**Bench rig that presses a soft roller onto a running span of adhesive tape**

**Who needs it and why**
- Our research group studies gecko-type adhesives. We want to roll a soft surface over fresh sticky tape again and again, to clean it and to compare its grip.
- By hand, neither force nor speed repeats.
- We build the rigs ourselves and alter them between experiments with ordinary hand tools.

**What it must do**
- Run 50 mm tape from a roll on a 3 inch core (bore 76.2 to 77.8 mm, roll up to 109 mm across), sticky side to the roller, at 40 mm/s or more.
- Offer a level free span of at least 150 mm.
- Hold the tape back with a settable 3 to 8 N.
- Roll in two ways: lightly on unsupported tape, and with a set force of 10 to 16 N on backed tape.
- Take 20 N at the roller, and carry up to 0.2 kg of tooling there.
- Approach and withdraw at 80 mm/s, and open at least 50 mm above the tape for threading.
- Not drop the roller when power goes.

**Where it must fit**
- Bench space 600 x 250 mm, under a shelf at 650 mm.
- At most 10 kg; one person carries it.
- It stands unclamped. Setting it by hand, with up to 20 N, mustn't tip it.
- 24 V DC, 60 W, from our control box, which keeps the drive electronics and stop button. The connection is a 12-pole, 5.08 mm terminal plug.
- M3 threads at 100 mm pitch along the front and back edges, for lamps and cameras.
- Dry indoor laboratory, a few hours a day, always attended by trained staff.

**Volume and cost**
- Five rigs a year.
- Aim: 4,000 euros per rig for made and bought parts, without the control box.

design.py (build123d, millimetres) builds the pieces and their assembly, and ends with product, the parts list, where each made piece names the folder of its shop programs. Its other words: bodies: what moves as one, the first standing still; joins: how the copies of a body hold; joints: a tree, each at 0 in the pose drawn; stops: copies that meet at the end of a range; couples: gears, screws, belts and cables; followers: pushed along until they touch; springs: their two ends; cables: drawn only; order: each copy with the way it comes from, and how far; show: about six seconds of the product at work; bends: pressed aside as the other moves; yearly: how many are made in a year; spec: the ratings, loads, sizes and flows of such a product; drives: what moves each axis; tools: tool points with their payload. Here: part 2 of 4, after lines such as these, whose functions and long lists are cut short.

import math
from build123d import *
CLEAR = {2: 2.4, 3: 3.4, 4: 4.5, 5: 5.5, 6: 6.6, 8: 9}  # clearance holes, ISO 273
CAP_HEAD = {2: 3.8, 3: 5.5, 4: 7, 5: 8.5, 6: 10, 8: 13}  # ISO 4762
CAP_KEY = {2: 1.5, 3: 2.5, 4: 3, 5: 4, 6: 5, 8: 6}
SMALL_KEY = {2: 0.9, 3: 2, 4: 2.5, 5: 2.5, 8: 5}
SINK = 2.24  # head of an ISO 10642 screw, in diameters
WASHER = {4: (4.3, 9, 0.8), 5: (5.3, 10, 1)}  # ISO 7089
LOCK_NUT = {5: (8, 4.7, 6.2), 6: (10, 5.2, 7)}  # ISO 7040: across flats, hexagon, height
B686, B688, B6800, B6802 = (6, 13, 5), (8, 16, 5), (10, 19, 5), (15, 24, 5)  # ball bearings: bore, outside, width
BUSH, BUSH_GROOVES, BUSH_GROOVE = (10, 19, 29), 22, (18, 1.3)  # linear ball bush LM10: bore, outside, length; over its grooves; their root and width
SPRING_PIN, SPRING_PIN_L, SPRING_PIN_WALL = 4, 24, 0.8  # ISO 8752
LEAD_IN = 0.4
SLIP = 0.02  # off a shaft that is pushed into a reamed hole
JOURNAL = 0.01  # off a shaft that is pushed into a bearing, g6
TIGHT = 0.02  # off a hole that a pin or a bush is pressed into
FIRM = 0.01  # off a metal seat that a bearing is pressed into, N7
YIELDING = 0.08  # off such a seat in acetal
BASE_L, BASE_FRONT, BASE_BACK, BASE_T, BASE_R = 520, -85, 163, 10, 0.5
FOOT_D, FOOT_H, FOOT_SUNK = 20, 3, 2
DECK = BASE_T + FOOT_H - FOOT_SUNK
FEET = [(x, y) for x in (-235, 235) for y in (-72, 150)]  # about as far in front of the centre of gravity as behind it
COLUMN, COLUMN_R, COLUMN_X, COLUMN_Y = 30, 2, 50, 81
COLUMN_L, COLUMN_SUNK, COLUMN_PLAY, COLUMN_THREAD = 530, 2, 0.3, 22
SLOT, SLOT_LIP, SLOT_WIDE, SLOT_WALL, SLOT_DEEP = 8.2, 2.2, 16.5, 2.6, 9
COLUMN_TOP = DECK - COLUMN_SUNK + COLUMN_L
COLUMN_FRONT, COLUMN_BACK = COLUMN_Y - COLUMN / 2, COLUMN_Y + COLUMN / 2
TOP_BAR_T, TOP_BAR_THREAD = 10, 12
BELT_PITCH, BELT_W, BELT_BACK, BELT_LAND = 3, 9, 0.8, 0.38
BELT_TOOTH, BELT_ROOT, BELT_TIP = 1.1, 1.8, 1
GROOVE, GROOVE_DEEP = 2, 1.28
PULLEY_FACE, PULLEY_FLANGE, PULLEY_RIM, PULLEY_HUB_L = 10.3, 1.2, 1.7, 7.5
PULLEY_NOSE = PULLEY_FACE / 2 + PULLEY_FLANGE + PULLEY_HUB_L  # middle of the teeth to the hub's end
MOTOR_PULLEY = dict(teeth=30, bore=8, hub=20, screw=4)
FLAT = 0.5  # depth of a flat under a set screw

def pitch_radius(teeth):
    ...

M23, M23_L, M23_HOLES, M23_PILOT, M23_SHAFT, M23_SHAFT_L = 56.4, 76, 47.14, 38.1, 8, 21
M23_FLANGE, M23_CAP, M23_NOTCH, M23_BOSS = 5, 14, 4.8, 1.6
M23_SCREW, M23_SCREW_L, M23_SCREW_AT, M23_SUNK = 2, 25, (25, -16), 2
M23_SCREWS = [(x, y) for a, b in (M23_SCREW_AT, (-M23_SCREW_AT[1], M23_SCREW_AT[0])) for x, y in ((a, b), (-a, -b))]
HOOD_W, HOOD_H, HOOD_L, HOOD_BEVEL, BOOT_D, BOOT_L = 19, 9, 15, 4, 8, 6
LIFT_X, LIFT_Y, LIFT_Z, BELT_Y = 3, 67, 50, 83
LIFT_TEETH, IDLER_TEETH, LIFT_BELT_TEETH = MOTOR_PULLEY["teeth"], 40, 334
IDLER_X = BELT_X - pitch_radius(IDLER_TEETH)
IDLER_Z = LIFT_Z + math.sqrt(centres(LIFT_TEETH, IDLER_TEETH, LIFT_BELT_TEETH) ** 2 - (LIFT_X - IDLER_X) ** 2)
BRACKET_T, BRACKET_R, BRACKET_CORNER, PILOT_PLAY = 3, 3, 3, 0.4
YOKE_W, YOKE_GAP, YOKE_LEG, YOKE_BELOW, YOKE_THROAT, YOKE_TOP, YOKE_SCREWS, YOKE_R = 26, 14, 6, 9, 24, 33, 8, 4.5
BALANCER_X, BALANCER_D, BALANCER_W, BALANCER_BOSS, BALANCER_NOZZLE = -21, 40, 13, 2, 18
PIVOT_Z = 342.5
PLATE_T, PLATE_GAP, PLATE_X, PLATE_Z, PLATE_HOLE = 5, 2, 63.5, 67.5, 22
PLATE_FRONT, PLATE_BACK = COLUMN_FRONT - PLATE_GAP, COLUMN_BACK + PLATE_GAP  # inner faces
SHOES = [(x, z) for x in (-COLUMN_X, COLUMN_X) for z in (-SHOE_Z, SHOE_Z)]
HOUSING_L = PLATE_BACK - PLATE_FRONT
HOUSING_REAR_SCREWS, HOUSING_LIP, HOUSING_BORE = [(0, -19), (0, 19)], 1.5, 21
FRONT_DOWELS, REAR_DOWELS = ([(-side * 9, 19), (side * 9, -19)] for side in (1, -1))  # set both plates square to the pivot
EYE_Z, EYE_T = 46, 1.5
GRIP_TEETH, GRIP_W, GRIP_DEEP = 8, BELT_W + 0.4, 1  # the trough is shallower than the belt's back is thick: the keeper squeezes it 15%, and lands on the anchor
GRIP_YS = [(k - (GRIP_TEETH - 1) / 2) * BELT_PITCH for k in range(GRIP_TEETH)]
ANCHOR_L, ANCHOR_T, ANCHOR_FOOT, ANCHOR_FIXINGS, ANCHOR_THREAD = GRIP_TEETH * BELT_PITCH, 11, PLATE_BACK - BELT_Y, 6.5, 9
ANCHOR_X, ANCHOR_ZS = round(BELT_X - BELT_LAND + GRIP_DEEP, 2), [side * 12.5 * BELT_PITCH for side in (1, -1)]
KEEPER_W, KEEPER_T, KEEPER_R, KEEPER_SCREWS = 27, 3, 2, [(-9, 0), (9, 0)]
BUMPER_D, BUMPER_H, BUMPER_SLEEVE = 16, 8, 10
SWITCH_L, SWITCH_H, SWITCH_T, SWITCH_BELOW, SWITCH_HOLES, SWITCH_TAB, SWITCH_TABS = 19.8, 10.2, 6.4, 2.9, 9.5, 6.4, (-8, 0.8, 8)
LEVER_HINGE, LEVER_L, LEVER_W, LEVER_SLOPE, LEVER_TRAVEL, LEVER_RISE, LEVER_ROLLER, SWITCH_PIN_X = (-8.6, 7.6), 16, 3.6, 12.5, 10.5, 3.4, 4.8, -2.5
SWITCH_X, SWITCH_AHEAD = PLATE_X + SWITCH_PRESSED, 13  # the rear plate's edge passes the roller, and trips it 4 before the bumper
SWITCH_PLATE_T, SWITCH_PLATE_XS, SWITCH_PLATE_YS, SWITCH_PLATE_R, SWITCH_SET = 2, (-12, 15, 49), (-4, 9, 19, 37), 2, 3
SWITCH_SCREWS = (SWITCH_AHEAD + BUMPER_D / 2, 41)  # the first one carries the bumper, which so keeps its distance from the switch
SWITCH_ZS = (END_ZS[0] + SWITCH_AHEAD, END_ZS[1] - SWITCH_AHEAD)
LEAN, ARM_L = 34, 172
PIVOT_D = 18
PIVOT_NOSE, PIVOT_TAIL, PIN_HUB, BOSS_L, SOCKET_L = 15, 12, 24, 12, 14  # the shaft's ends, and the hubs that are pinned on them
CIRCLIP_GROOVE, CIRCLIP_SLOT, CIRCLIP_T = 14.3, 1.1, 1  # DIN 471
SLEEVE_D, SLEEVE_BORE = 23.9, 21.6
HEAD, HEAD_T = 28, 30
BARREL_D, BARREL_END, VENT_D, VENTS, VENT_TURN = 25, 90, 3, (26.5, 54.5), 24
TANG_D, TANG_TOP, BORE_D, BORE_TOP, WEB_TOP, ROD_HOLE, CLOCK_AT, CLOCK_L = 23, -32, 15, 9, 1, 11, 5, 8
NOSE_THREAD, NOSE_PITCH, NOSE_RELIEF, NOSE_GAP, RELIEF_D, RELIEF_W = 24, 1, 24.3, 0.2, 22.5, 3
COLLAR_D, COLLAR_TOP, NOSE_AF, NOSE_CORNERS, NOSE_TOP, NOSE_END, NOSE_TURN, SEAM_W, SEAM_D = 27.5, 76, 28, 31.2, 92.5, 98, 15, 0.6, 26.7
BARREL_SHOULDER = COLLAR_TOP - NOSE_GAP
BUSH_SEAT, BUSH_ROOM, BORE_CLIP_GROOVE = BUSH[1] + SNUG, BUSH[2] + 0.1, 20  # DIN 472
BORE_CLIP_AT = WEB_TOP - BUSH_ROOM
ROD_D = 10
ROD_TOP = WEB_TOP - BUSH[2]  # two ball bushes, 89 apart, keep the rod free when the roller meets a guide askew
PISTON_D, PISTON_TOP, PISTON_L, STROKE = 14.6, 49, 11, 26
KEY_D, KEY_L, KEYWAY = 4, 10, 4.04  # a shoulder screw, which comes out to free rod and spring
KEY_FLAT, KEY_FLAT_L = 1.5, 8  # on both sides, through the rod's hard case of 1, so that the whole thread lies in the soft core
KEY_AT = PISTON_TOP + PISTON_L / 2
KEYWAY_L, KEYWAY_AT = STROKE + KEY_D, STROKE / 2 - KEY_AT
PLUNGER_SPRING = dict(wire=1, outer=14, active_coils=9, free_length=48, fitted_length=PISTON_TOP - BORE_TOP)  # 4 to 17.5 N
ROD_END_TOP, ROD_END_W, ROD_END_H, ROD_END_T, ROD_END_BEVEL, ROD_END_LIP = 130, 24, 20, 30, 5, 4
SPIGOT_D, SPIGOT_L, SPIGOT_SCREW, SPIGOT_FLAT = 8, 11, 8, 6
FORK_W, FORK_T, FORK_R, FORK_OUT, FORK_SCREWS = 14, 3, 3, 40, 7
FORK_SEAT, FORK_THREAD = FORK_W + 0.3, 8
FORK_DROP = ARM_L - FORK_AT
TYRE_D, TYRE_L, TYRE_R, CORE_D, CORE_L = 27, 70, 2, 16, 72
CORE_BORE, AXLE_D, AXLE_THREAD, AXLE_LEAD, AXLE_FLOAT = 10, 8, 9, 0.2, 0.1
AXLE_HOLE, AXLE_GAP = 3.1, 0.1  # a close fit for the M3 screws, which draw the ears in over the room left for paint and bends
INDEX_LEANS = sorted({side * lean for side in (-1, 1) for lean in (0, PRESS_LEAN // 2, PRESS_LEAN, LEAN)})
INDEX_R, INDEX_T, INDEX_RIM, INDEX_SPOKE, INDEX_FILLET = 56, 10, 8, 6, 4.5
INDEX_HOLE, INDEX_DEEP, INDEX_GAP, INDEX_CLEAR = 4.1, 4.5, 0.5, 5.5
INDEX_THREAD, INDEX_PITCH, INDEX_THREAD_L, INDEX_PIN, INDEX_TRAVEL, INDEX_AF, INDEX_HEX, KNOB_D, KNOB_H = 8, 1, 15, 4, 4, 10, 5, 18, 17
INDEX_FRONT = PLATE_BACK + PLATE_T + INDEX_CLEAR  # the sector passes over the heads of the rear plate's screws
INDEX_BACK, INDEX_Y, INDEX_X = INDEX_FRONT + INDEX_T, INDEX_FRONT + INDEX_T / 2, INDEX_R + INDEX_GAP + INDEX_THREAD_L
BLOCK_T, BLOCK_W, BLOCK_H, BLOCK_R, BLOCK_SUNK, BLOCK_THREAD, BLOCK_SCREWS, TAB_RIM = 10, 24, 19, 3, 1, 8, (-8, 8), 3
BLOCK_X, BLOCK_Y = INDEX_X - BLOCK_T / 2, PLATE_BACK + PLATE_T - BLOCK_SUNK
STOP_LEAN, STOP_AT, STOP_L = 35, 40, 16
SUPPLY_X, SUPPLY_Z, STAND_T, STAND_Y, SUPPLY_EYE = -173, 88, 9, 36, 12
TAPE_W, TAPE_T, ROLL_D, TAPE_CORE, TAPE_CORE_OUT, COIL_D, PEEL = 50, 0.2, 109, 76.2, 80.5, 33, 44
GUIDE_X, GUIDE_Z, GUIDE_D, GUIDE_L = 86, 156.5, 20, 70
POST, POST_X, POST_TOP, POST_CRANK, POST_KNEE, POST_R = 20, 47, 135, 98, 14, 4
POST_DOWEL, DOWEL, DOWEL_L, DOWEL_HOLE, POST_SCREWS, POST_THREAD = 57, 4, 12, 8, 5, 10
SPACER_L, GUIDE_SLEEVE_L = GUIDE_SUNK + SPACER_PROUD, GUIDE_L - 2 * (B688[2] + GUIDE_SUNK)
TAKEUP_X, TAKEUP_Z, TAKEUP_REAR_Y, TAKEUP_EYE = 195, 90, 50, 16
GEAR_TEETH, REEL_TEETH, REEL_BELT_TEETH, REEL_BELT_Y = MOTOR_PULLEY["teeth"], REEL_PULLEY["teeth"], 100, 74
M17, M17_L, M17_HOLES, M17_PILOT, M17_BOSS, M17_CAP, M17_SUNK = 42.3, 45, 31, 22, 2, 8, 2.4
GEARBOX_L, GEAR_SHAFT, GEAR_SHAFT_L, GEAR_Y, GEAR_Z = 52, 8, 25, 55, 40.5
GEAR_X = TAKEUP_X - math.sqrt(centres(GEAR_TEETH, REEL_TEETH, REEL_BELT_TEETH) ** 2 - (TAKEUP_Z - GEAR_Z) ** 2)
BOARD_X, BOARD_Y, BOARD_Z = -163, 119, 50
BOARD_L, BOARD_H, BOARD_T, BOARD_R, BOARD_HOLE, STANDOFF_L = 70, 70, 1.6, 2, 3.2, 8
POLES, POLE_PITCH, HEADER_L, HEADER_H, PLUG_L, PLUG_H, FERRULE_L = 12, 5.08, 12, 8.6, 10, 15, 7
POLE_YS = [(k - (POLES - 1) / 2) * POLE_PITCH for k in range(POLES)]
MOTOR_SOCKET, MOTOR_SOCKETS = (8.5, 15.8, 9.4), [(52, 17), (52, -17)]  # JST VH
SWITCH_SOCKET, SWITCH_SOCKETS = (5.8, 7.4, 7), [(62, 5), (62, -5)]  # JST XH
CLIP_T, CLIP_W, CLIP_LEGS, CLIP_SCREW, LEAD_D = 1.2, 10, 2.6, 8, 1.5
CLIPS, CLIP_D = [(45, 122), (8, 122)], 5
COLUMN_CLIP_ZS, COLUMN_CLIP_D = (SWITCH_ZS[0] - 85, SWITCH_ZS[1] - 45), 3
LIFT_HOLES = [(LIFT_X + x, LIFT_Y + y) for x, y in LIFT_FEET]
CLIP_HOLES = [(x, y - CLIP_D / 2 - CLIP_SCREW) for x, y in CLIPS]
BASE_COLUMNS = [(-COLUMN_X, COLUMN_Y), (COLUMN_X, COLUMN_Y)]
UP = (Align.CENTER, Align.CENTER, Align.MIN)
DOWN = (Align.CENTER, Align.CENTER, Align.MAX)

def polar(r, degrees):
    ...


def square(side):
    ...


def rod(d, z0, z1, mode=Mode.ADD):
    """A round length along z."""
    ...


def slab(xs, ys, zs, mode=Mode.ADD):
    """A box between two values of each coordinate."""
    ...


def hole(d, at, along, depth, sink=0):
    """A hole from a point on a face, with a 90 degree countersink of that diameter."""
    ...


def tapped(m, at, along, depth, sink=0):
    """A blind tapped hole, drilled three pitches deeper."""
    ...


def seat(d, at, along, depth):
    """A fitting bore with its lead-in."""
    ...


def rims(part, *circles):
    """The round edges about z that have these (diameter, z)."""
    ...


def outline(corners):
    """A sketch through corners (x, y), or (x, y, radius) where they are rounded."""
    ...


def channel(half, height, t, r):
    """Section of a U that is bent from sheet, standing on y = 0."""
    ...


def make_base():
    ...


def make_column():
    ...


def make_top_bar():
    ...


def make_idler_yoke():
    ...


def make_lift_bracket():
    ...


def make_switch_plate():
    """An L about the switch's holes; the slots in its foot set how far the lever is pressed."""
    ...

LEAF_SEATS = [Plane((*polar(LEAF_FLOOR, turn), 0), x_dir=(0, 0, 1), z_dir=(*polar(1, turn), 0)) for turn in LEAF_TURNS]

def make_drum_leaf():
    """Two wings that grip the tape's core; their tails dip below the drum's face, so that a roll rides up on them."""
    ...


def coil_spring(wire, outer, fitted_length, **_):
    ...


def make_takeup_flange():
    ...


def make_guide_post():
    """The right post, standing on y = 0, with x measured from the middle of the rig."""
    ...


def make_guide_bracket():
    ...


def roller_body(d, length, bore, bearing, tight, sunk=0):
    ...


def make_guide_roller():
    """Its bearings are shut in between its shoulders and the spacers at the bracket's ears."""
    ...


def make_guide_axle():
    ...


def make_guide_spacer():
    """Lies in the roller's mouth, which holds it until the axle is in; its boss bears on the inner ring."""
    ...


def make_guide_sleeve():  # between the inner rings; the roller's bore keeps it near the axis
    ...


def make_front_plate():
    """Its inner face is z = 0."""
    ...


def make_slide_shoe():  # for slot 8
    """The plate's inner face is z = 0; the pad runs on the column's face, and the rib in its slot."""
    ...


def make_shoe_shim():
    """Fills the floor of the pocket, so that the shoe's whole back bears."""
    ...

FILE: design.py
def make_belt_anchor():  # for HTD 3M, 9 wide
    """An end of the belt lies along y in its trough, with the teeth in the grooves; its foot, toward +x, stands on the rear plate."""
    with BuildPart() as anchor:
        slab((-KEEPER_W / 2, ANCHOR_FOOT), (-ANCHOR_L / 2, ANCHOR_L / 2), (-ANCHOR_T, 0))
        Box(GRIP_W, ANCHOR_L, GRIP_DEEP, align=DOWN, mode=Mode.SUBTRACT)
        with BuildSketch():
            with Locations([(0, y) for y in GRIP_YS]):
                SlotCenterToCenter(GRIP_W, GROOVE)
        extrude(amount=-GRIP_DEEP - GROOVE_DEEP, mode=Mode.SUBTRACT)
        with Locations(KEEPER_SCREWS):
            Hole(3 / 2)
        tapped(4, (ANCHOR_FOOT, -ANCHOR_FIXINGS, -ANCHOR_T / 2), (-1, 0, 0), ANCHOR_THREAD)
        seat(DOWEL - TIGHT, (ANCHOR_FOOT, ANCHOR_FIXINGS, -ANCHOR_T / 2), (-1, 0, 0), DOWEL_HOLE)
    return anchor.part


def make_belt_keeper():
    """Two screws draw it onto the belt's back."""
    with BuildPart() as keeper:
        with BuildSketch():
            RectangleRounded(KEEPER_W, ANCHOR_L, KEEPER_R)
            with Locations(KEEPER_SCREWS):
                Circle(CLEAR[3] / 2, mode=Mode.SUBTRACT)
        extrude(amount=KEEPER_T)
    return keeper.part


# ======== Arm
BOSS_END = HEAD_T / 2 + BOSS_L
PIVOT_START, PIVOT_SHOULDER = BOSS_END - SOCKET_L + 0.5, PLATE_FRONT + HOUSING_LIP
PIVOT_PINS = (BOSS_END - BOSS_L / 2, INDEX_Y)


def make_pivot_shaft():
    """z is measured back from the middle of the tape."""
    journal, nose, tail = B6802[0] - JOURNAL, PIVOT_NOSE - SLIP, PIVOT_TAIL - SLIP
    with BuildPart() as shaft:
        rod(nose, PIVOT_START, BOSS_END)
        rod(PIVOT_D, BOSS_END, PIVOT_SHOULDER)
        rod(journal, PIVOT_SHOULDER, INDEX_FRONT)
        rod(tail, INDEX_FRONT, INDEX_BACK)
        chamfer(rims(shaft, (nose, PIVOT_START), (journal, INDEX_FRONT), (tail, INDEX_BACK)), LEAD_IN)
        rod(journal + 1, PLATE_BACK, PLATE_BACK + CIRCLIP_SLOT, Mode.SUBTRACT)
        rod(CIRCLIP_GROOVE, PLATE_BACK, PLATE_BACK + CIRCLIP_SLOT)
        for z in PIVOT_PINS:
            hole(SPRING_PIN, (-PIVOT_D, 0, z), (1, 0, 0), 2 * PIVOT_D)
    return shaft.part


SLEEVE_L = HOUSING_L - HOUSING_LIP - 2 * B6802[2]


def make_pivot_sleeve():  # between the outer rings
    with BuildPart() as sleeve:
        rod(SLEEVE_D, 0, SLEEVE_L)
        Hole(SLEEVE_BORE / 2)
    return sleeve.part


def fan(reach, margin):
    """The sector about +x that the arm's swing covers, and so much wider on each side."""
    root, (x, y) = margin / math.cos(math.radians(STOP_LEAN)), polar(2 * reach, STOP_LEAN)
    with BuildSketch() as sketch:
        add(outline([(0, -root), (x, -root - y), (x, root + y), (0, root)]))
        Circle(reach, mode=Mode.INTERSECT)
    return sketch.sketch


def make_index_sector():
    """Its front face is z = INDEX_T. The index pin drops into its rim, and the flanks of its window meet the swing stop."""
    with BuildSketch() as window:
        add(fan(INDEX_R - INDEX_RIM, DOWEL / 2))
        Circle(PIN_HUB / 2, mode=Mode.SUBTRACT)
        fillet(window.vertices(), INDEX_FILLET)
    with BuildPart() as sector:
        with BuildSketch() as plan:
            add(fan(INDEX_R, DOWEL / 2 + INDEX_SPOKE))
            Circle(PIN_HUB / 2)
            fillet([v for v in plan.vertices() if v.X > 0 and abs(v.Y) > 1], INDEX_FILLET)
            add(window.sketch, mode=Mode.SUBTRACT)
        extrude(amount=INDEX_T)
        seat(PIVOT_TAIL, (0, 0, INDEX_T), (0, 0, -1), INDEX_T)
        hole(SPRING_PIN, (-PIN_HUB, 0, INDEX_T / 2), (1, 0, 0), 2 * PIN_HUB)
        for lean in INDEX_LEANS:
            seat(INDEX_HOLE, (*polar(INDEX_R, lean), INDEX_T / 2), (*polar(-1, lean), 0), INDEX_DEEP)
    return sector.part


def make_index_block():
    """Stands on z = 0, in its pocket of the rear plate."""
    with BuildPart() as block:
        with BuildSketch():
            RectangleRounded(BLOCK_T, BLOCK_W, BLOCK_R)
        extrude(amount=BLOCK_H)
        chamfer(block.edges().group_by(Axis.Z)[0], LEAD_IN)
        hole(INDEX_THREAD, (-BLOCK_T / 2, 0, INDEX_Y - BLOCK_Y), (1, 0, 0), BLOCK_T)  # M8 x 1
        for y in BLOCK_SCREWS:
            tapped(3, (0, y, 0), (0, 0, 1), BLOCK_THREAD)
    return block.part


def make_head_block():
    with BuildPart() as block:
        Box(HEAD, HEAD_T, HEAD)
        with Locations(Plane((0, HEAD_T / 2, 0), z_dir=(0, 1, 0))):
            Cylinder(PIN_HUB / 2, BOSS_L, align=UP)
        seat(PIVOT_NOSE, (0, BOSS_END, 0), (0, -1, 0), SOCKET_L)
        hole(SPRING_PIN, (-PIN_HUB, PIVOT_PINS[0], 0), (1, 0, 0), 2 * PIN_HUB)
        seat(TANG_D, (0, 0, -HEAD / 2), (0, 0, 1), HEAD)
        seat(DOWEL - TIGHT, (0, -HEAD_T / 2, -CLOCK_AT), (0, 1, 0), HEAD_T / 2)  # the dowel that clocks the barrel
    return block.part


def make_barrel():
    """Both ball bushes sit in this one piece, each against a shoulder."""
    thread, tang = BARREL_SHOULDER + RELIEF_W, TANG_D - SLIP
    with BuildPart() as barrel:
        rod(tang, -HEAD / 2, -TANG_TOP)
        rod(BARREL_D, -BARREL_SHOULDER, -HEAD / 2)
        rod(RELIEF_D, -thread, -BARREL_SHOULDER)
        rod(NOSE_THREAD, -BARREL_END, -thread)
        chamfer(rims(barrel, (tang, -TANG_TOP), (NOSE_THREAD, -BARREL_END)), LEAD_IN)
        rod(ROD_HOLE, -BORE_TOP, -WEB_TOP, Mode.SUBTRACT)
        seat(BUSH_SEAT, (0, 0, -BARREL_END), (0, 0, 1), BUSH_ROOM)  # ball bushes LM10
        seat(BUSH_SEAT, (0, 0, -TANG_TOP), (0, 0, -1), WEB_TOP - TANG_TOP)
        seat(BORE_D, (0, 0, BUSH_ROOM - BARREL_END), (0, 0, 1), BARREL_END - BUSH_ROOM - BORE_TOP)
        rod(BORE_CLIP_GROOVE, -BORE_CLIP_AT, CIRCLIP_SLOT - BORE_CLIP_AT, Mode.SUBTRACT)
        hole(DOWEL + SLIP, (0, -TANG_D, -CLOCK_AT), (0, 1, 0), 2 * TANG_D)
        for at in VENTS:
            hole(VENT_D, (0, 0, -at), (*polar(1, -90 - VENT_TURN), 0), BARREL_D)
        with BuildSketch(Plane.XZ):  # slot of the key pin, which ends the stroke both ways
            with Locations((0, KEYWAY_AT)):
                SlotOverall(KEYWAY_L, KEYWAY, rotation=90)
        extrude(amount=-BARREL_D, mode=Mode.SUBTRACT)
    return barrel.part


def make_nose_cap():
    """Shuts the lower ball bush in, and stays clear of the rod."""
    with BuildPart() as cap:
        with BuildSketch(Plane.XY.offset(-NOSE_END)):
            RegularPolygon(NOSE_AF / 2, 6, major_radius=False)
            Circle(NOSE_CORNERS / 2, mode=Mode.INTERSECT)
        extrude(amount=NOSE_END - NOSE_TOP)
        rod(SEAM_D, -NOSE_TOP, SEAM_W - NOSE_TOP)
        rod(COLLAR_D, SEAM_W - NOSE_TOP, -COLLAR_TOP)
        rod(NOSE_THREAD, -BARREL_END, -COLLAR_TOP, Mode.SUBTRACT)
        rod(NOSE_RELIEF, -BARREL_END, RELIEF_W - BARREL_END, Mode.SUBTRACT)
        rod(ROD_HOLE, -NOSE_END, -BARREL_END, Mode.SUBTRACT)
    return cap.part


ROD_TIP = ROD_END_TOP + SPIGOT_L


def make_plunger_rod():
    """Linear shaft 10 h6, hardened and ground as it is sold."""
    with BuildPart() as plunger:
        rod(ROD_D, -ROD_END_TOP, -ROD_TOP)
        rod(SPIGOT_D - SLIP, -ROD_TIP, -ROD_END_TOP)
        chamfer(rims(plunger, (ROD_D, -ROD_TOP), (ROD_D, -ROD_END_TOP), (SPIGOT_D - SLIP, -ROD_TIP)), LEAD_IN)
        for side in (-1, 1):
            slab((-ROD_D, ROD_D), (side * (ROD_D / 2 - KEY_FLAT), side * ROD_D), (-KEY_AT - KEY_FLAT_L / 2, KEY_FLAT_L / 2 - KEY_AT), Mode.SUBTRACT)
        hole(3, (0, -ROD_D, -KEY_AT), (0, 1, 0), 2 * ROD_D)
        slab((SPIGOT_D / 2 - FLAT, ROD_D), (-ROD_D, ROD_D), (-ROD_TIP, SPIGOT_FLAT - ROD_TIP), Mode.SUBTRACT)
    return plunger.part


def make_piston():
    """Takes the spring and hands its force to the key pin; it runs clear of the bore."""
    bottom = -PISTON_TOP - PISTON_L
    with BuildPart() as piston:
        rod(PISTON_D, bottom, -PISTON_TOP)
        chamfer(piston.edges().filter_by(GeomType.CIRCLE), LEAD_IN)
        seat(ROD_D - YIELDING, (0, 0, bottom), (0, 0, 1), PISTON_L)
        hole(KEY_D + 0.1, (0, 0, -KEY_AT), (0, 1, 0), PISTON_D)
    return piston.part


def make_plunger_spring():
    return coil_spring(**PLUNGER_SPRING)


def make_rod_end():
    """Its top is z = 0; the fork lies in the channel below."""
    half, bevel, lip, floor = ROD_END_W / 2, ROD_END_BEVEL, FORK_SEAT / 2, ROD_END_LIP - ROD_END_H
    side = [(half - bevel, 0), (half, -bevel), (half, -ROD_END_H), (lip, -ROD_END_H), (lip, floor)]
    with BuildPart() as block:
        extrude(Plane.XZ * outline(side + [(-x, y) for x, y in side[::-1]]), ROD_END_T / 2, both=True)
        seat(SPIGOT_D, (0, 0, 0), (0, 0, -1), ROD_END_H)
        hole(4, (half, 0, -SPIGOT_SCREW), (-1, 0, 0), half)
        for y in (-FORK_SCREWS, FORK_SCREWS):
            tapped(3, (0, y, floor), (0, 0, 1), FORK_THREAD)
    return block.part


def make_fork():
    """Its web lies on z = 0 and its ears point up."""
    with BuildPart() as fork:
        extrude(Plane.YZ * channel(FORK_OUT, FORK_DROP, FORK_T, FORK_R), FORK_W / 2, both=True)
        for y in (-FORK_OUT, FORK_OUT - FORK_T):
            with Locations(Plane((0, y, FORK_DROP), z_dir=(0, 1, 0))):
                Cylinder(FORK_W / 2, FORK_T, align=UP)
        hole(AXLE_HOLE, (0, -FORK_OUT, FORK_DROP), (0, 1, 0), 2 * FORK_OUT)
        for y in (-FORK_SCREWS, FORK_SCREWS):
            hole(CLEAR[3], (0, y, FORK_T), (0, 0, -1), FORK_T, SINK * 3)
    return fork.part


def make_roller_core():
    return roller_body(CORE_D, CORE_L, CORE_BORE, B686, FIRM)


def make_roller_tyre():
    with BuildPart() as tyre:
        rod(TYRE_D, -TYRE_L / 2, TYRE_L / 2)
        fillet(tyre.edges().filter_by(GeomType.CIRCLE), TYRE_R)
        rod(CORE_D, -TYRE_L / 2, TYRE_L / 2, Mode.SUBTRACT)
    return tyre.part


AXLE_END, AXLE_SHOULDER = FORK_OUT - FORK_T - AXLE_GAP, CORE_L / 2 - B686[2] - AXLE_FLOAT


def make_roller_axle():
    journal = B686[0] - JOURNAL
    with BuildPart() as axle:
        rod(journal, -AXLE_END, AXLE_END)
        chamfer(axle.edges().filter_by(GeomType.CIRCLE), AXLE_LEAD)
        rod(AXLE_D, -AXLE_SHOULDER, AXLE_SHOULDER)
        for side in (-1, 1):
            tapped(3, (0, 0, side * AXLE_END), (0, 0, -side), AXLE_THREAD)
    return axle.part


# ======== Bought parts
def key_socket(across, top, depth):
    with BuildSketch(Plane.XY.offset(top)) as socket:
        RegularPolygon(across / 2, 6, major_radius=False)
    extrude(socket.sketch, amount=-depth, mode=Mode.SUBTRACT)


def make_cap_screw(m, length):
    with BuildPart() as screw:
        rod(CAP_HEAD[m], 0, m)
        chamfer(screw.edges().group_by(Axis.Z)[-1], m / 10)
        rod(m, -length, 0)
        key_socket(CAP_KEY[m], m, 0.55 * m)
    return screw.part


def make_sunk_screw(m, length):
    with BuildPart() as screw:
        Cone(m / 2, SINK * m / 2, (SINK - 1) * m / 2, align=DOWN)
        rod(m, -length, 0)
        key_socket(SMALL_KEY[m], 0, 0.44 * m)
    return screw.part


def make_button_screw(m, length):
    with BuildPart() as screw:
        rod(1.9 * m, 0, 0.55 * m)
        fillet(screw.edges().group_by(Axis.Z)[-1], 0.45 * m)
        rod(m, -length, 0)
        key_socket(SMALL_KEY[m], 0.55 * m, 0.35 * m)
    return screw.part


def make_pan_screw(m, length):
    top = 0.775 * m
    with BuildPart() as screw:
        rod(2 * m, 0, top)
        fillet(screw.edges().group_by(Axis.Z)[-1], 0.4 * m)
        rod(m, -length, 0)
        with Locations((0, 0, top)):
            for turn in (0, 90):
                Box(1.1 * m, 0.25 * m, top, rotation=(0, 0, turn), mode=Mode.SUBTRACT)
    return screw.part


def make_set_screw(m, length):
    with BuildPart() as screw:
        rod(m, -length, 0)
        chamfer(screw.edges().group_by(Axis.Z)[0], 0.12 * m)
        key_socket(0.48 * m, 0, 0.39 * length if length < 2 * m else 0.78 * m)
    return screw.part


def make_ring(bore, outside, length):
    with BuildPart() as ring:
        rod(outside, 0, length)
        rod(bore, 0, length, Mode.SUBTRACT)
    return ring.part


def make_dowel(d, length):
    with BuildPart() as dowel:
        rod(d, 0, length)
        chamfer(dowel.edges().filter_by(GeomType.CIRCLE), d / 10)
    return dowel.part


def make_nut(m, across, hexagon, height):
    """A lock nut is higher than its hexagon."""
    with BuildPart() as nut:
        with BuildSketch():
            RegularPolygon(across / 2, 6, major_radius=False)
        extrude(amount=hexagon)
        rod(0.94 * across, 0, height)
        Hole(m / 2)
    return nut.part


def make_inner_ring(bore, outside, width):
    with BuildPart() as ring:
        rod(bore + 0.32 * (outside - bore), 0, width)
        rod(outside, width / 2 - 1, width / 2 + 1, Mode.SUBTRACT)  # raceway
        rod(bore + 0.2 * (outside - bore), 0, width)
        Hole(bore / 2)
    return ring.part


def make_outer_ring(bore, outside, width):
    """With the balls and their shields."""
    with BuildPart() as ring:
        rod(outside, 0, width)
        chamfer(ring.edges().filter_by(GeomType.CIRCLE), 0.2)
        for z in (0, width - 0.3):
            rod(outside - 0.28 * (outside - bore), z, z + 0.3, Mode.SUBTRACT)
        rod(bore + 0.32 * (outside - bore) + 0.2, 0, width, Mode.SUBTRACT)
        rod(outside - 1, width / 2 - 0.95, width / 2 + 0.95)  # the row of balls
        Hole((bore + 0.2 * (outside - bore)) / 2 + 0.03)
    return ring.part


def make_ball_bush():
    (bore, outside, length), (root, width) = BUSH, BUSH_GROOVE
    with BuildPart() as bush:
        rod(outside, 0, length)
        chamfer(bush.edges().filter_by(GeomType.CIRCLE), LEAD_IN)
        for z in ((length - BUSH_GROOVES) / 2, (length + BUSH_GROOVES) / 2 - width):
            rod(outside, z, z + width, Mode.SUBTRACT)
            rod(root, z, z + width)
        for z in (0, length - 0.6):
            rod(15.4, z, z + 0.6, Mode.SUBTRACT)
        Hole(bore / 2 + 0.02)
    return bush.part


def make_spring_pin():
    with BuildPart() as pin:
        rod(SPRING_PIN, -SPRING_PIN_L, 0)
        chamfer(pin.edges().filter_by(GeomType.CIRCLE), 0.75, SPRING_PIN_WALL / 2)
        rod(SPRING_PIN - 2 * SPRING_PIN_WALL, -SPRING_PIN_L, 0, Mode.SUBTRACT)
        slab((-0.24, 0.24), (-SPRING_PIN, 0), (-SPRING_PIN_L, 0), Mode.SUBTRACT)
    return pin.part


def make_key_pin():
    """A shoulder screw M3; its shoulder stands on z = 0."""
    with BuildPart() as screw:
        rod(7, KEY_L, KEY_L + 3)
        chamfer(screw.edges().group_by(Axis.Z)[-1], 0.3)
        rod(KEY_D, 0, KEY_L)
        rod(2.2, -1.5, 0)
        rod(3, -7, -1.5)
        key_socket(2, KEY_L + 3, 1.5)
    return screw.part


def make_index_plunger():
    """Its hexagon stands on z = 0."""
    with BuildPart() as body:
        rod(INDEX_THREAD, -INDEX_THREAD_L, 0)
        chamfer(body.edges().group_by(Axis.Z)[0], 0.6)
        with BuildSketch():
            RegularPolygon(INDEX_AF / 2, 6, major_radius=False)
        extrude(amount=INDEX_HEX)
        Hole(INDEX_PIN / 2 + 0.03)
    return body.part


def make_index_pin():
    """With its knob, as its spring holds it out."""
    low, r = INDEX_HEX + 0.3, KNOB_D / 2
    knob = outline([(0, low), (0.6 * r, low), (0.6 * r, low + 0.35 * KNOB_H, 4), (r, low + 0.6 * KNOB_H, 2), (r, low + KNOB_H, 4), (0, low + KNOB_H)])
    with BuildPart() as pin:
        rod(INDEX_PIN, -INDEX_THREAD_L - INDEX_TRAVEL, low)
        chamfer(pin.edges().group_by(Axis.Z)[0], 0.3)
        revolve(Plane.XZ * knob, Axis.Z)
    return pin.part


def make_bore_circlip():
    r = BORE_CLIP_GROOVE / 2
    with BuildPart() as clip:
        with BuildSketch():
            Circle(r)
            with Locations((0, -0.4)):
                Circle(r - 1.8, mode=Mode.SUBTRACT)
            with Locations((0, 2 - r)):
                Rectangle(12, 4.2)
            Circle(r, mode=Mode.INTERSECT)
            Rectangle(5, 2 * r, align=(Align.CENTER, Align.MAX), mode=Mode.SUBTRACT)
            with Locations((-4.2, -7.3), (4.2, -7.3)):
                Circle(0.85, mode=Mode.SUBTRACT)
        extrude(amount=CIRCLIP_T)
    return clip.part


def make_circlip():
    with BuildPart() as clip:
        with BuildSketch():
            with Locations((0, 0.4)):
                Circle(CIRCLIP_GROOVE / 2 + 1.8)
            with Locations((0, -7.5)):
                Rectangle(10, 4.4)
            Circle(CIRCLIP_GROOVE / 2 + 3.6, mode=Mode.INTERSECT)
            Circle(CIRCLIP_GROOVE / 2, mode=Mode.SUBTRACT)
            Rectangle(3.3, 15, align=(Align.CENTER, Align.MAX), mode=Mode.SUBTRACT)
            with Locations((-3.3, -8.3), (3.3, -8.3)):
                Circle(0.85, mode=Mode.SUBTRACT)
        extrude(amount=CIRCLIP_T)
    return clip.part


def make_foot():
    with BuildPart() as foot:
        Cone(0.42 * FOOT_D, FOOT_D / 2, FOOT_H, align=DOWN)
    return foot.part


def make_bumper():
    with BuildPart() as bumper:
        rod(BUMPER_D, 0, BUMPER_H)
        fillet(bumper.edges().group_by(Axis.Z)[-1], 1.5)
        Hole(BUMPER_SLEEVE / 2)
    return bumper.part


def make_slot_nut():
    """Its shoulders lie on z = 0, and the slot runs along y; a sprung ball on the slot's floor holds it where it is pushed."""
    side, ball = [(3.9, 1.2), (3.9, 0), (7.5, 0), (7.5, -2.5), (4.5, -5.5)], 3.5
    with BuildPart() as nut:
        extrude(Plane.XZ * outline(side + [(-x, y) for x, y in side[::-1]]), 8, both=True)
        with Locations((0, 5.5, SLOT_LIP - SLOT_DEEP + ball / 2)):
            Sphere(ball / 2)
        Hole(4 / 2)
    return nut.part


def make_standoff():
    with BuildPart() as standoff:
        with BuildSketch():
            RegularPolygon(5.5 / 2, 6, major_radius=False, rotation=30)
            Circle(3 / 2, mode=Mode.SUBTRACT)
        extrude(amount=STANDOFF_L)
    return standoff.part


def make_cable_clip(d):
    """The cable runs along y, and the screw lies toward +x."""
    r, bend, screw = (d + CLIP_T) / 2, 1 + CLIP_T / 2, d / 2 + CLIP_SCREW  # to the middle of the band
    axis, upper, end = r + CLIP_T / 2, CLIP_LEGS - CLIP_T / 2, screw + CLIP_W / 2
    fall = math.degrees(math.asin((axis - upper - bend) / (r + bend)))
    knee = polar(r + bend, fall)[0]
    with BuildPart() as clip:
        with BuildLine(Plane.XZ) as path:
            Line((end, CLIP_T / 2), (0, CLIP_T / 2))
            CenterArc((0, axis), r, -90, -270 - fall)
            CenterArc((knee, upper + bend), bend, 180 - fall, 90 + fall)
            Line((knee, upper), (end, upper))
        with BuildSketch(Plane((end, 0, CLIP_T / 2), x_dir=(0, 1, 0), z_dir=(-1, 0, 0))):
            Rectangle(CLIP_W, CLIP_T)
        sweep(path=path.line)
        hole(4.4, (screw, 0, 0), (0, 0, 1), CLIP_LEGS)
        fillet(clip.edges().filter_by(Axis.Z).group_by(Axis.X)[-1], 0.4 * CLIP_W)
    return clip.part


def make_lift_motor():
    """NEMA 23: its flange lies on z = 0, its shaft points to -z."""
    corner = M23_HOLES / 2 - M23_NOTCH
    with BuildPart() as motor:
        with BuildSketch() as waist:
            Rectangle(M23, M23)
            with Locations(square(2 * corner + 20)):
                RectangleRounded(20, 20, M23_NOTCH, mode=Mode.SUBTRACT)
            fillet([v for v in waist.vertices() if max(abs(v.X), abs(v.Y)) > M23 / 2 - 0.01], 1.5)
        extrude(amount=M23_L)
        with BuildSketch():
            RectangleRounded(M23, M23, 4)
        extrude(amount=M23_FLANGE)
        for z in (M23_FLANGE + 12, M23_L - M23_CAP):  # seams of the end caps
            with BuildSketch(Plane.XY.offset(z)):
                Rectangle(M23 + 2, M23 + 2)
                Rectangle(M23 - 0.8, M23 - 0.8, mode=Mode.SUBTRACT)
            extrude(amount=0.4, mode=Mode.SUBTRACT)
        low, top, rear = M23 / 2 - 1, M23 / 2 + HOOD_H, M23_L - 0.5
        hood = outline([(low, rear - HOOD_L), (top, rear - HOOD_L, 1), (top, rear - HOOD_BEVEL), (top - HOOD_BEVEL, rear), (low, rear)])
        extrude(Plane.YZ * hood, HOOD_W / 2, both=True)
        with Locations((0, top - HOOD_H / 2, rear - HOOD_L)):  # boot of the cable
            Cone(0.42 * BOOT_D, BOOT_D / 2, BOOT_L, align=DOWN)
        for x, y in M23_SCREWS:
            hole(2 * M23_SCREW + 0.4, (x, y, M23_L), (0, 0, -1), M23_SUNK)
            hole(M23_SCREW, (x, y, M23_L), (0, 0, -1), M23_SUNK + M23_SCREW_L + 1)
        rod(M23_PILOT, -M23_BOSS, 0)
        rod(M23_SHAFT + 0.2, -M23_BOSS, M23_L, Mode.SUBTRACT)
        with Locations(square(M23_HOLES)):
            Cylinder(5.1 / 2, M23_FLANGE, align=UP, mode=Mode.SUBTRACT)
    return motor.part


def motor_shaft(d, out, inside):
    with BuildPart() as shaft:
        rod(d, -out, inside)
        chamfer(shaft.edges().filter_by(GeomType.CIRCLE), 0.5)
        slab((-d, d), (d / 2 - FLAT, d), (-out, -3), Mode.SUBTRACT)
    return shaft.part


def make_lift_motor_shaft():
    return motor_shaft(M23_SHAFT, M23_SHAFT_L, M23_L - 1.5)


def make_gearbox():
    """Its face lies on z = 0, its shaft points to -z."""
    with BuildPart() as gearbox:
        Box(M17, M17, GEARBOX_L, align=UP)
        chamfer(gearbox.edges().filter_by(Axis.Z), 3)
        with BuildSketch(Plane.XY.offset(12)):  # the round ring gear between the flanges
            Rectangle(M17 + 2, M17 + 2)
            Circle(M17 / 2 - 0.2, mode=Mode.SUBTRACT)
        extrude(amount=GEARBOX_L - 22, mode=Mode.SUBTRACT)
        rod(M17_PILOT, -M17_BOSS, 0)
        rod(GEAR_SHAFT + 0.2, -M17_BOSS, 12.2, Mode.SUBTRACT)
        with Locations(square(M17_HOLES)):
            Cylinder(3 / 2, 8, align=UP, mode=Mode.SUBTRACT)
    return gearbox.part

def make_gearbox_shaft():
    return motor_shaft(GEAR_SHAFT, GEAR_SHAFT_L, 12)


def make_takeup_motor():
    """NEMA 17: its flange lies on z = 0."""
    with BuildPart() as motor:
        with BuildSketch():
            Rectangle(M17, M17)
            chamfer(vertices(), 6)
        extrude(amount=M17_L)
        for z in (0, M17_L - M17_CAP):
            with BuildSketch(Plane.XY.offset(z)):
                RectangleRounded(M17, M17, 4.5)
            extrude(amount=M17_CAP)
        slab((-4, 4), (M17 / 2 - 1, M17 / 2 + 1), (M17_L - M17_CAP + 1, M17_L - 2))  # grommet of the leads
        rod(9, M17_L - 2, M17_L, Mode.SUBTRACT)
        for x, y in square(M17_HOLES):
            hole(6.2, (x, y, M17_L), (0, 0, -1), M17_SUNK)
            hole(3.2, (x, y, M17_L), (0, 0, -1), M17_L / 2)
            hole(3, (x, y, M17_L), (0, 0, -1), M17_L - M17_CAP)
    return motor.part


def make_motor_stub():
    return make_dowel(5, 1.5)


class Loop:
    """A toothed belt seen from the front, round a small pulley at a and a large one at b; a tooth lies level with b on its right, or so far below."""

    def __init__(self, a, b, small, large, teeth, tooth_below_b=0):
        self.teeth, self.r1, self.r2 = teeth, pitch_radius(small), pitch_radius(large)
        self.b = (b[0] - a[0], b[1] - a[1])
        self.way, span = math.atan2(self.b[1], self.b[0]), math.hypot(*self.b)
        self.half = math.pi / 2 + math.asin((self.r2 - self.r1) / span)  # half the wrap on the large pulley
        self.run = span * math.sin(self.half)
        self.first = (self.run + (self.way + self.half) * self.r2 + tooth_below_b) % BELT_PITCH

    def point(self, s, out=0):
        """The point s along the pitch line, clockwise from where it leaves the small pulley."""
        s %= self.teeth * BELT_PITCH
        wrap, left, right = 2 * self.half * self.r2, self.way + self.half, self.way - self.half
        if s < self.run:
            centre, r, normal, ahead = (0, 0), self.r1, left, s
        elif s < self.run + wrap:
            centre, r, normal, ahead = self.b, self.r2, left - (s - self.run) / self.r2, 0
        elif s < 2 * self.run + wrap:
            centre, r, normal, ahead = self.b, self.r2, right, s - self.run - wrap
        else:
            centre, r, normal, ahead = (0, 0), self.r1, right - (s - 2 * self.run - wrap) / self.r1, 0
        c, n = math.cos(normal), math.sin(normal)
        return centre[0] + (r + out) * c + ahead * n, centre[1] + (r + out) * n - ahead * c

    def groove_angle(self, large):
        """Degrees by which that pulley is turned to take the teeth."""
        s = self.first + BELT_PITCH * (math.ceil(self.run / BELT_PITCH) + 2 if large else -3)
        (x, y), (cx, cy) = self.point(s), self.b if large else (0, 0)
        return math.degrees(math.remainder(math.atan2(y - cy, x - cx), BELT_PITCH / (self.r2 if large else self.r1)))


LIFT_LOOP = Loop((LIFT_X, LIFT_Z), (IDLER_X, IDLER_Z), LIFT_TEETH, IDLER_TEETH, LIFT_BELT_TEETH, IDLER_Z - PIVOT_Z)
REEL_LOOP = Loop((GEAR_X, GEAR_Z), (TAKEUP_X, TAKEUP_Z), GEAR_TEETH, REEL_TEETH, REEL_BELT_TEETH)


def make_belt(loop):
    tooth = [(-BELT_ROOT / 2, 0), (-BELT_TIP / 2, BELT_TOOTH), (BELT_TIP / 2, BELT_TOOTH), (BELT_ROOT / 2, 0)]
    inside = [loop.point(loop.first + k * BELT_PITCH + u, -BELT_LAND - depth) for k in range(loop.teeth) for u, depth in tooth]
    wrap = 2 * loop.half * loop.r2
    back = [loop.point(s, BELT_BACK) for s in (0, loop.run, loop.run + wrap / 2, loop.run + wrap, 2 * loop.run + wrap, -10)]
    with BuildPart() as belt:
        with BuildLine() as edge:
            Line(back[0], back[1])
            ThreePointArc(*back[1:4])
            Line(back[3], back[4])
            ThreePointArc(back[4], back[5], back[0])
        extrude(Face(edge.wire(), [Wire.make_polygon(inside)]).moved(Location((0, 0, -BELT_W / 2))), BELT_W, dir=(0, 0, 1))
    return belt.part


def make_pulley(teeth, bore, hub=0, screw=0):
    """The hub's end lies on z = 0, with set screws from +x and +y."""
    tip, face = pitch_radius(teeth) - BELT_LAND, PULLEY_FACE / 2
    with BuildPart() as pulley:
        with BuildSketch(Plane.XY.offset(PULLEY_NOSE)):
            Circle(tip)
            with PolarLocations(tip, teeth):
                Rectangle(2 * GROOVE_DEEP, GROOVE, mode=Mode.SUBTRACT)
        extrude(amount=face, both=True)
        for side in (-1, 1):
            rod(round(2 * (pitch_radius(teeth) + PULLEY_RIM)), PULLEY_NOSE + side * face, PULLEY_NOSE + side * (face + PULLEY_FLANGE))
        if hub:
            rod(hub, 0, PULLEY_HUB_L)
            for way in ((1, 0, 0), (0, 1, 0)):
                hole(screw, (0, 0, PULLEY_HUB_L / 2), way, hub)
        Hole(bore / 2)
    return pulley.part


def make_balancer():
    """A wire on a drum, wound up by a constant-force spring; its boss lies on z = 0."""
    with BuildPart() as reel:
        rod(BALANCER_D, -BALANCER_BOSS - BALANCER_W, -BALANCER_BOSS)
        fillet(reel.edges().filter_by(GeomType.CIRCLE), 1.5)
        rod(10, -BALANCER_BOSS, 0)
        slab((-BALANCER_X - 8, -BALANCER_X + 3), (-BALANCER_NOZZLE, 0), (-BALANCER_BOSS - 9, -BALANCER_BOSS - 2))
        Hole(CLEAR[5] / 2)
    return reel.part


def make_wire_eye():
    with BuildPart() as eye:
        rod(9, 0, EYE_T)
        slab((-1.5, 1.5), (0, 13), (0, EYE_T))
        Hole(CLEAR[4] / 2)
    return eye.part


def make_switch_case():
    top = SWITCH_H - SWITCH_BELOW
    with BuildPart() as case:
        slab((-SWITCH_L / 2, SWITCH_L / 2), (-SWITCH_BELOW, top), (0, SWITCH_T))
        chamfer(case.edges().filter_by(Axis.Z), 0.4)
        for x in (-SWITCH_HOLES / 2, SWITCH_HOLES / 2):
            hole(2.35, (x, 0, 0), (0, 0, 1), SWITCH_T)
        with Locations((SWITCH_PIN_X, top - 1.4, SWITCH_T / 2)):  # guide of the pin
            Box(2.9, 2.8, 2.1, mode=Mode.SUBTRACT)
        with Locations((*LEVER_HINGE, SWITCH_T / 2)):
            Cylinder(0.65, LEVER_W + 0.2, mode=Mode.SUBTRACT)
    return case.part


def make_switch_tabs():
    with BuildPart() as tabs:
        for x in SWITCH_TABS:
            slab((x - 0.25, x + 0.25), (-SWITCH_BELOW - SWITCH_TAB, -SWITCH_BELOW), (SWITCH_T / 4, 3 * SWITCH_T / 4))
        hole(1.6, (-SWITCH_L / 2, 2.2 - SWITCH_BELOW - SWITCH_TAB, SWITCH_T / 2), (1, 0, 0), SWITCH_L)
    return tabs.part


def make_switch_lever():
    """With its roller, and the pin that follows it."""
    under = LEVER_HINGE[1] + (SWITCH_PIN_X - LEVER_HINGE[0]) * math.tan(math.radians(LEVER_SLOPE)) - 0.1
    with BuildPart() as lever:
        with Locations(Location((*LEVER_HINGE, SWITCH_T / 2), (0, 0, LEVER_SLOPE))):
            Cylinder(0.6, LEVER_W)
            with Locations((LEVER_L / 2, 0, 0)):
                Box(LEVER_L, 0.3, LEVER_W)
            with Locations([(LEVER_L, LEVER_RISE / 2 + 0.3, side * (LEVER_W / 2 - 0.15)) for side in (-1, 1)]):
                Box(2, LEVER_RISE + 0.9, 0.3)
            with Locations((LEVER_L, LEVER_RISE, 0)):
                Cylinder(LEVER_ROLLER / 2, LEVER_W - 0.6)
                Cylinder(0.6, LEVER_W + 0.4)
        with Locations(Plane((SWITCH_PIN_X, under, SWITCH_T / 2), z_dir=(0, -1, 0))):
            Cylinder(1, under + 1 + SWITCH_BELOW - SWITCH_H, align=UP)
    return lever.part


HEADER_W = POLES * POLE_PITCH + 2
PLUG_AXIS = 4.5


def make_terminal_header():
    with BuildPart() as header:
        slab((0, HEADER_L), (-HEADER_W / 2, HEADER_W / 2), (0, HEADER_H))
        slab((0, 8.3), (1 - HEADER_W / 2, HEADER_W / 2 - 1), (1, HEADER_H - 1), Mode.SUBTRACT)
    return header.part


def make_terminal_plug():
    half = HEADER_W / 2 - 1
    with BuildPart() as plug:
        extrude(Plane.XZ * outline([(-PLUG_L, 0), (0, 0), (0, HEADER_H), (-2, PLUG_H), (1.5 - PLUG_L, PLUG_H), (-PLUG_L, HEADER_H)]), half, both=True)
        slab((0, 8.3), (-half, half), (1 - TIGHT, HEADER_H - 1 + TIGHT))
        for y in POLE_YS:
            hole(2, (-PLUG_L, y, PLUG_AXIS), (1, 0, 0), 8)
            hole(3.6, (-PLUG_L / 2, y, PLUG_H), (0, 0, -1), 3)
    return plug.part


def make_ferrule():
    with BuildPart() as ferrule:
        rod(4.4, 0, FERRULE_L)
        rod(2, -8, 0)
    return ferrule.part


def make_socket(w, length, h):
    """With a rib that keys the plug."""
    with BuildPart() as socket:
        Box(w, length, h, align=UP)
        slab((0.8 - w / 2, w / 2 - 0.8), (0.8 - length / 2, length / 2 - 0.8), (2, h), Mode.SUBTRACT)
        slab((-w / 2, 1.4 - w / 2), (-0.6, 0.6), (0, h))
    return socket.part


def make_plug(w, length, h):
    with BuildPart() as plug:
        slab((0.8 - w / 2, w / 2 - 0.8), (0.8 - TIGHT - length / 2, length / 2 - 0.8 + TIGHT), (2, h + 3))
        slab((-w / 2, 1.4 - w / 2), (-0.6, 0.6), (0, h + 3), Mode.SUBTRACT)
    return plug.part


def tape_edge(out):
    """Corners of the tape's path, out from its underside: from the roll, over both guides and under the coil."""
    r, coil = GUIDE_D / 2 + out, COIL_D / 2 + TAPE_T - out
    at = lambda centre, radius, degrees: tuple(c + p for c, p in zip(centre, polar(radius, degrees)))
    left, right, reel = (-GUIDE_X, GUIDE_Z), (GUIDE_X, GUIDE_Z), (TAKEUP_X, TAKEUP_Z)
    start = at((SUPPLY_X, SUPPLY_Z), ROLL_D / 2, PEEL)
    dx, dz = left[0] - start[0], left[1] - start[1]
    rise = 90 + math.degrees(math.atan2(dz, dx) + math.asin(GUIDE_D / 2 / math.hypot(dx, dz)))
    dx, dz = reel[0] - right[0], reel[1] - right[1]
    fall = 90 + math.degrees(math.atan2(dz, dx) - math.asin((r + coil) / math.hypot(dx, dz)))
    return [at(start, out, rise), *[at(left, r, a) for a in (rise, (rise + 90) / 2, 90)], *[at(right, r, a) for a in (90, (fall + 90) / 2, fall)],
            *[at(reel, coil, a) for a in (fall + 180, 270, 320)]]


def make_tape_span():
    under, over = tape_edge(0), tape_edge(TAPE_T)
    with BuildPart() as tape:
        with BuildSketch():
            with BuildLine():
                for p in (under, over):
                    for k in (0, 3, 6):
                        Line(p[k], p[k + 1])
                        ThreePointArc(*p[k + 1:k + 4])
                Line(under[0], over[0])
                Line(under[-1], over[-1])
            make_face()
        extrude(amount=TAPE_W / 2, both=True)
    return tape.part


# ======== Places
def front(x, y, z, turn=0):
    """The piece's z points to the viewer, and its y up."""
    return Location((x, y, z), (90, 0, turn))


def back(x, y, z, turn=0):
    """The piece's z points away from the viewer, and its y up."""
    return Location((x, y, z), (-90, 0, 180 + turn))


def along(at, way):
    return Location(Plane(at, z_dir=way))


def at_end(k, y, t):
    """A flat piece, t thick, that lies behind y at the low (0) or the high (1) end of the lift; its x points on, its y to the carriage."""
    way = 2 * k - 1
    return Location(Plane((SWITCH_X, y + k * t, SWITCH_ZS[k]), x_dir=(0, 0, way), z_dir=(0, -way, 0)))


def pulley_place(x, y, z, turn=0):
    """By the middle of its teeth, with the hub toward the viewer."""
    return front(x, y, z, turn) * Location((0, 0, PULLEY_NOSE), (0, 180, 0))


def pulley_screws(place, length, bore, **_):
    """One set screw bears on the flat, the other on the round of the shaft."""
    z = PULLEY_HUB_L / 2
    return [place * along((0, bore / 2 - FLAT + length, z), (0, 1, 0)), place * along((bore / 2 + length, 0, z), (1, 0, 0))]


ARM = Location((0, 0, PIVOT_Z), (0, LEAN, 0))
ARM_UP = (math.sin(math.radians(LEAN)), 0, math.cos(math.radians(LEAN)))
ARM_SIDE = (ARM_UP[2], 0, -ARM_UP[0])
INDEX = along((INDEX_X, INDEX_Y, PIVOT_Z), (1, 0, 0))
ANCHORS = [Location(Plane((ANCHOR_X, BELT_Y, PIVOT_Z + z), x_dir=(0, 1, 0), z_dir=(1, 0, 0))) for z in ANCHOR_ZS]
DRUM = back(SUPPLY_X, 0, SUPPLY_Z)
BOARD = front(BOARD_X, BOARD_Y, BOARD_Z) * Location((0, 0, BOARD_T))
SWITCHES = [at_end(k, COLUMN_BACK + SWITCH_PLATE_T, SWITCH_T) for k in (0, 1)]
COLUMN_SIDE = COLUMN_X + COLUMN / 2
GUIDES = [Location((-GUIDE_X, 0, POST_TOP)), Location((GUIDE_X, 0, POST_TOP), (0, 0, 180))]
LIFT_TURN, GEAR_TURN = LIFT_LOOP.groove_angle(False), REEL_LOOP.groove_angle(False)


def on_arm(down):
    return [-down * ARM_UP[0], 0, PIVOT_Z - down * ARM_UP[2]]


if __name__ == "__main__":
    column, post, flange, shim, anchor, keeper = make_column(), make_guide_post(), make_takeup_flange(), make_shoe_shim(), make_belt_anchor(), make_belt_keeper()
    bracket, guide_roller, guide_axle, spacer, sleeve = make_guide_bracket(), make_guide_roller(), make_guide_axle(), make_guide_spacer(), make_guide_sleeve()
    shoe, switch_plate, switch_case, switch_tabs, switch_lever = make_slide_shoe(), make_switch_plate(), make_switch_case(), make_switch_tabs(), make_switch_lever()
    foot, bumper, slot_nut, standoff, ferrule = make_foot(), make_bumper(), make_slot_nut(), make_standoff(), make_ferrule()
    clip, column_clip, bumper_sleeve = make_cable_clip(CLIP_D), make_cable_clip(COLUMN_CLIP_D), make_ring(CLEAR[4], BUMPER_SLEEVE, BUMPER_H)
    motor_pulley, nut2, lock_nut5 = make_pulley(**MOTOR_PULLEY), make_nut(2, 4, 1.6, 1.6), make_nut(5, *LOCK_NUT[5])
    bush, leaf, spring_pin, dowel = make_ball_bush(), make_drum_leaf(), make_spring_pin(), make_dowel(DOWEL, DOWEL_L)
    case_screw, lift_case_screw = make_pan_screw(3, 30), make_pan_screw(M23_SCREW, M23_SCREW_L)
    motor_socket, motor_plug = make_socket(*MOTOR_SOCKET), make_plug(*MOTOR_SOCKET)
    switch_socket, switch_plug = make_socket(*SWITCH_SOCKET), make_plug(*SWITCH_SOCKET)
    inner686, inner688, inner6800, inner6802 = (make_inner_ring(*b) for b in (B686, B688, B6800, B6802))
    outer686, outer688, outer6800, outer6802 = (make_outer_ring(*b) for b in (B686, B688, B6800, B6802))
    washer4, washer5 = make_ring(*WASHER[4]), make_ring(*WASHER[5])
    m2x10, m3x5, m3x6, m3x8, m3x10, m3x16 = (make_cap_screw(*s) for s in ((2, 10), (3, 5), (3, 6), (3, 8), (3, 10), (3, 16)))
    m4x6, m4x10, m4x12, m4x16, m4x25 = (make_cap_screw(4, length) for length in (6, 10, 12, 16, 25))
    m5x12, m5x16, m5x25 = (make_cap_screw(5, length) for length in (12, 16, 25))
    m8x25 = make_cap_screw(8, 25)
    sunk3x10, sunk4x12, sunk8x25 = make_sunk_screw(3, 10), make_sunk_screw(4, 12), make_sunk_screw(8, 25)
    button3x6, button3x8, pan3x10 = make_button_screw(3, 6), make_button_screw(3, 8), make_pan_screw(3, 10)
    set2x4, set4x5, set4x8, set5x8, set5x16 = (make_set_screw(*s) for s in ((2, 4), (4, 5), (4, 8), (5, 8), (5, 16)))
    guide_bearings = [front(x, y, GUIDE_Z) for x in (-GUIDE_X, GUIDE_X) for y in (-GUIDE_SLEEVE_L / 2, GUIDE_SLEEVE_L / 2 + B688[2])]
    supply_bearings = [front(SUPPLY_X, y, SUPPLY_Z) for y in (-STAND_Y, STAND_Y + B688[2])]
    takeup_bearings = [front(TAKEUP_X, y, TAKEUP_Z) for y in (-STAND_Y, TAKEUP_REAR_Y + B6800[2])]
    pivot_bearings = [front(0, y, PIVOT_Z) for y in (PIVOT_SHOULDER + B6802[2], PLATE_BACK)]
    roller_bearings = [ARM * front(0, y, -ARM_L) for y in (B686[2] - CORE_L / 2, CORE_L / 2)]
    shoes = [front(x, PLATE_FRONT, PIVOT_Z + z) for x, z in SHOES] + [back(x, PLATE_BACK, PIVOT_Z + z) for x, z in SHOES]
    bumpers, switch_feet = ([back(COLUMN_X, COLUMN_BACK, z + way * screw) for z, way in zip(SWITCH_ZS, (-1, 1))] for screw in SWITCH_SCREWS)
    housing_dowels = [front(x, PLATE_FRONT + DOWEL_HOLE, PIVOT_Z + z) for x, z in FRONT_DOWELS] + [back(x, PLATE_BACK - DOWEL_HOLE, PIVOT_Z + z) for x, z in REAR_DOWELS]
    leaves = [DRUM * Location(floor) for floor in LEAF_SEATS]
    switch_holes = [z + side * SWITCH_HOLES / 2 for z in SWITCH_ZS for side in (-1, 1)]
    column_clips = [Location(Plane((COLUMN_SIDE, COLUMN_Y, z), x_dir=(0, -1, 0), z_dir=(1, 0, 0))) for z in COLUMN_CLIP_ZS]
    clip_screws = [Location((x, y, DECK)) for x, y in CLIP_HOLES] + column_clips
    lift_pulley, gear_pulley = pulley_place(LIFT_X, BELT_Y, LIFT_Z, LIFT_TURN), pulley_place(GEAR_X, REEL_BELT_Y, GEAR_Z, GEAR_TURN)
    reel_pulley = pulley_place(TAKEUP_X, REEL_BELT_Y, TAKEUP_Z)
    rear_face = PLATE_BACK + PLATE_T
    top_face = COLUMN_TOP + TOP_BAR_T

    assembly = Compound(children=[
        Location((0, 0, DECK)) * make_base(),  # Base-1
        *[Location((x, y, FOOT_H)) * foot for x, y in FEET],  # Foot
        *[Location((x, y, DECK - COLUMN_SUNK)) * column for x, y in BASE_COLUMNS],  # Column
        *[Location((x, y, DECK - BASE_T), (180, 0, 0)) * sunk8x25 for x, y in BASE_COLUMNS],  # Column screw
        Location((0, COLUMN_Y, COLUMN_TOP)) * make_top_bar(),  # Top bar-1
        *[Location((x, y, top_face)) * m8x25 for x, y in BASE_COLUMNS],  # Top bar screw

        Location((LIFT_X, LIFT_Y, DECK)) * make_lift_bracket(),  # Lift bracket-1
        *[Location((x, y, DECK + BRACKET_T)) * m5x12 for x, y in LIFT_HOLES],  # Lift bracket screw
        front(LIFT_X, LIFT_Y, LIFT_Z) * make_lift_motor(),  # Lift motor-1
        front(LIFT_X, LIFT_Y, LIFT_Z, LIFT_TURN) * make_lift_motor_shaft(),  # Lift motor shaft-1
        *[front(LIFT_X + x, LIFT_Y - M23_L + M23_SUNK, LIFT_Z + z) * lift_case_screw for x, z in M23_SCREWS],  # Lift motor case screw
        *[front(LIFT_X + x, LIFT_Y - M23_FLANGE, LIFT_Z + z) * m5x16 for x, z in square(M23_HOLES)],  # Lift motor screw
        *[back(LIFT_X + x, LIFT_Y + BRACKET_T, LIFT_Z + z) * lock_nut5 for x, z in square(M23_HOLES)],  # Lift motor nut
        lift_pulley * motor_pulley,  # Lift pulley-1
        *[place * set4x5 for place in pulley_screws(lift_pulley, 5, **MOTOR_PULLEY)],  # Lift pulley screw
        front(LIFT_X, BELT_Y, LIFT_Z) * make_belt(LIFT_LOOP),  # Lift belt-1
        Location((IDLER_X, BELT_Y, IDLER_Z)) * make_idler_yoke(),  # Idler yoke-1
        pulley_place(IDLER_X, BELT_Y, IDLER_Z, LIFT_LOOP.groove_angle(True)) * make_pulley(IDLER_TEETH, 8.1),  # Idler wheel-1
        front(IDLER_X, BELT_Y + YOKE_GAP / 2, IDLER_Z) * make_ring(5, 8, YOKE_GAP),  # Idler sleeve-1
        front(IDLER_X, BELT_Y - YOKE_GAP / 2 - YOKE_LEG, IDLER_Z) * m5x25,  # Idler bolt-1
        *[Location((IDLER_X + x, BELT_Y, top_face)) * m4x25 for x in (-YOKE_SCREWS, YOKE_SCREWS)],  # Tension screw
        Location((IDLER_X, BELT_Y, IDLER_Z + YOKE_TOP + 16)) * set5x16,  # Tension lock screw-1
        front(BALANCER_X, COLUMN_BACK, COLUMN_TOP + TOP_BAR_T / 2) * make_balancer(),  # Balancer-1
        back(BALANCER_X, COLUMN_BACK + BALANCER_BOSS + BALANCER_W, COLUMN_TOP + TOP_BAR_T / 2) * m5x25,  # Balancer screw-1

        *[place * Location((0, 0, -SLOT_LIP)) * slot_nut for place in bumpers + switch_feet + column_clips],  # Slot nut
        *[place * Location((0, 0, SWITCH_PLATE_T)) * bumper for place in bumpers],  # Bumper
        *[place * Location((0, 0, SWITCH_PLATE_T)) * bumper_sleeve for place in bumpers],  # Bumper sleeve
        *[place * Location((0, 0, SWITCH_PLATE_T + BUMPER_H)) * m4x16 for place in bumpers],  # Bumper screw
        *[at_end(k, COLUMN_BACK, SWITCH_PLATE_T) * switch_plate for k in (0, 1)],  # Switch plate
        *[place * Location((0, 0, SWITCH_PLATE_T)) * washer4 for place in switch_feet],  # Switch plate washer
        *[place * Location((0, 0, SWITCH_PLATE_T + WASHER[4][2])) * m4x10 for place in switch_feet],  # Switch plate screw
        *[place * switch_case for place in SWITCHES],  # Limit switch
        *[place * switch_tabs for place in SWITCHES],  # Limit switch tabs
        *[place * switch_lever for place in SWITCHES],  # Limit switch lever
        *[back(SWITCH_X, COLUMN_BACK + SWITCH_PLATE_T + SWITCH_T, z) * m2x10 for z in switch_holes],  # Switch screw
        *[front(SWITCH_X, COLUMN_BACK, z) * nut2 for z in switch_holes],  # Switch nut

        front(0, PLATE_FRONT, PIVOT_Z) * make_front_plate(),  # Front plate-1
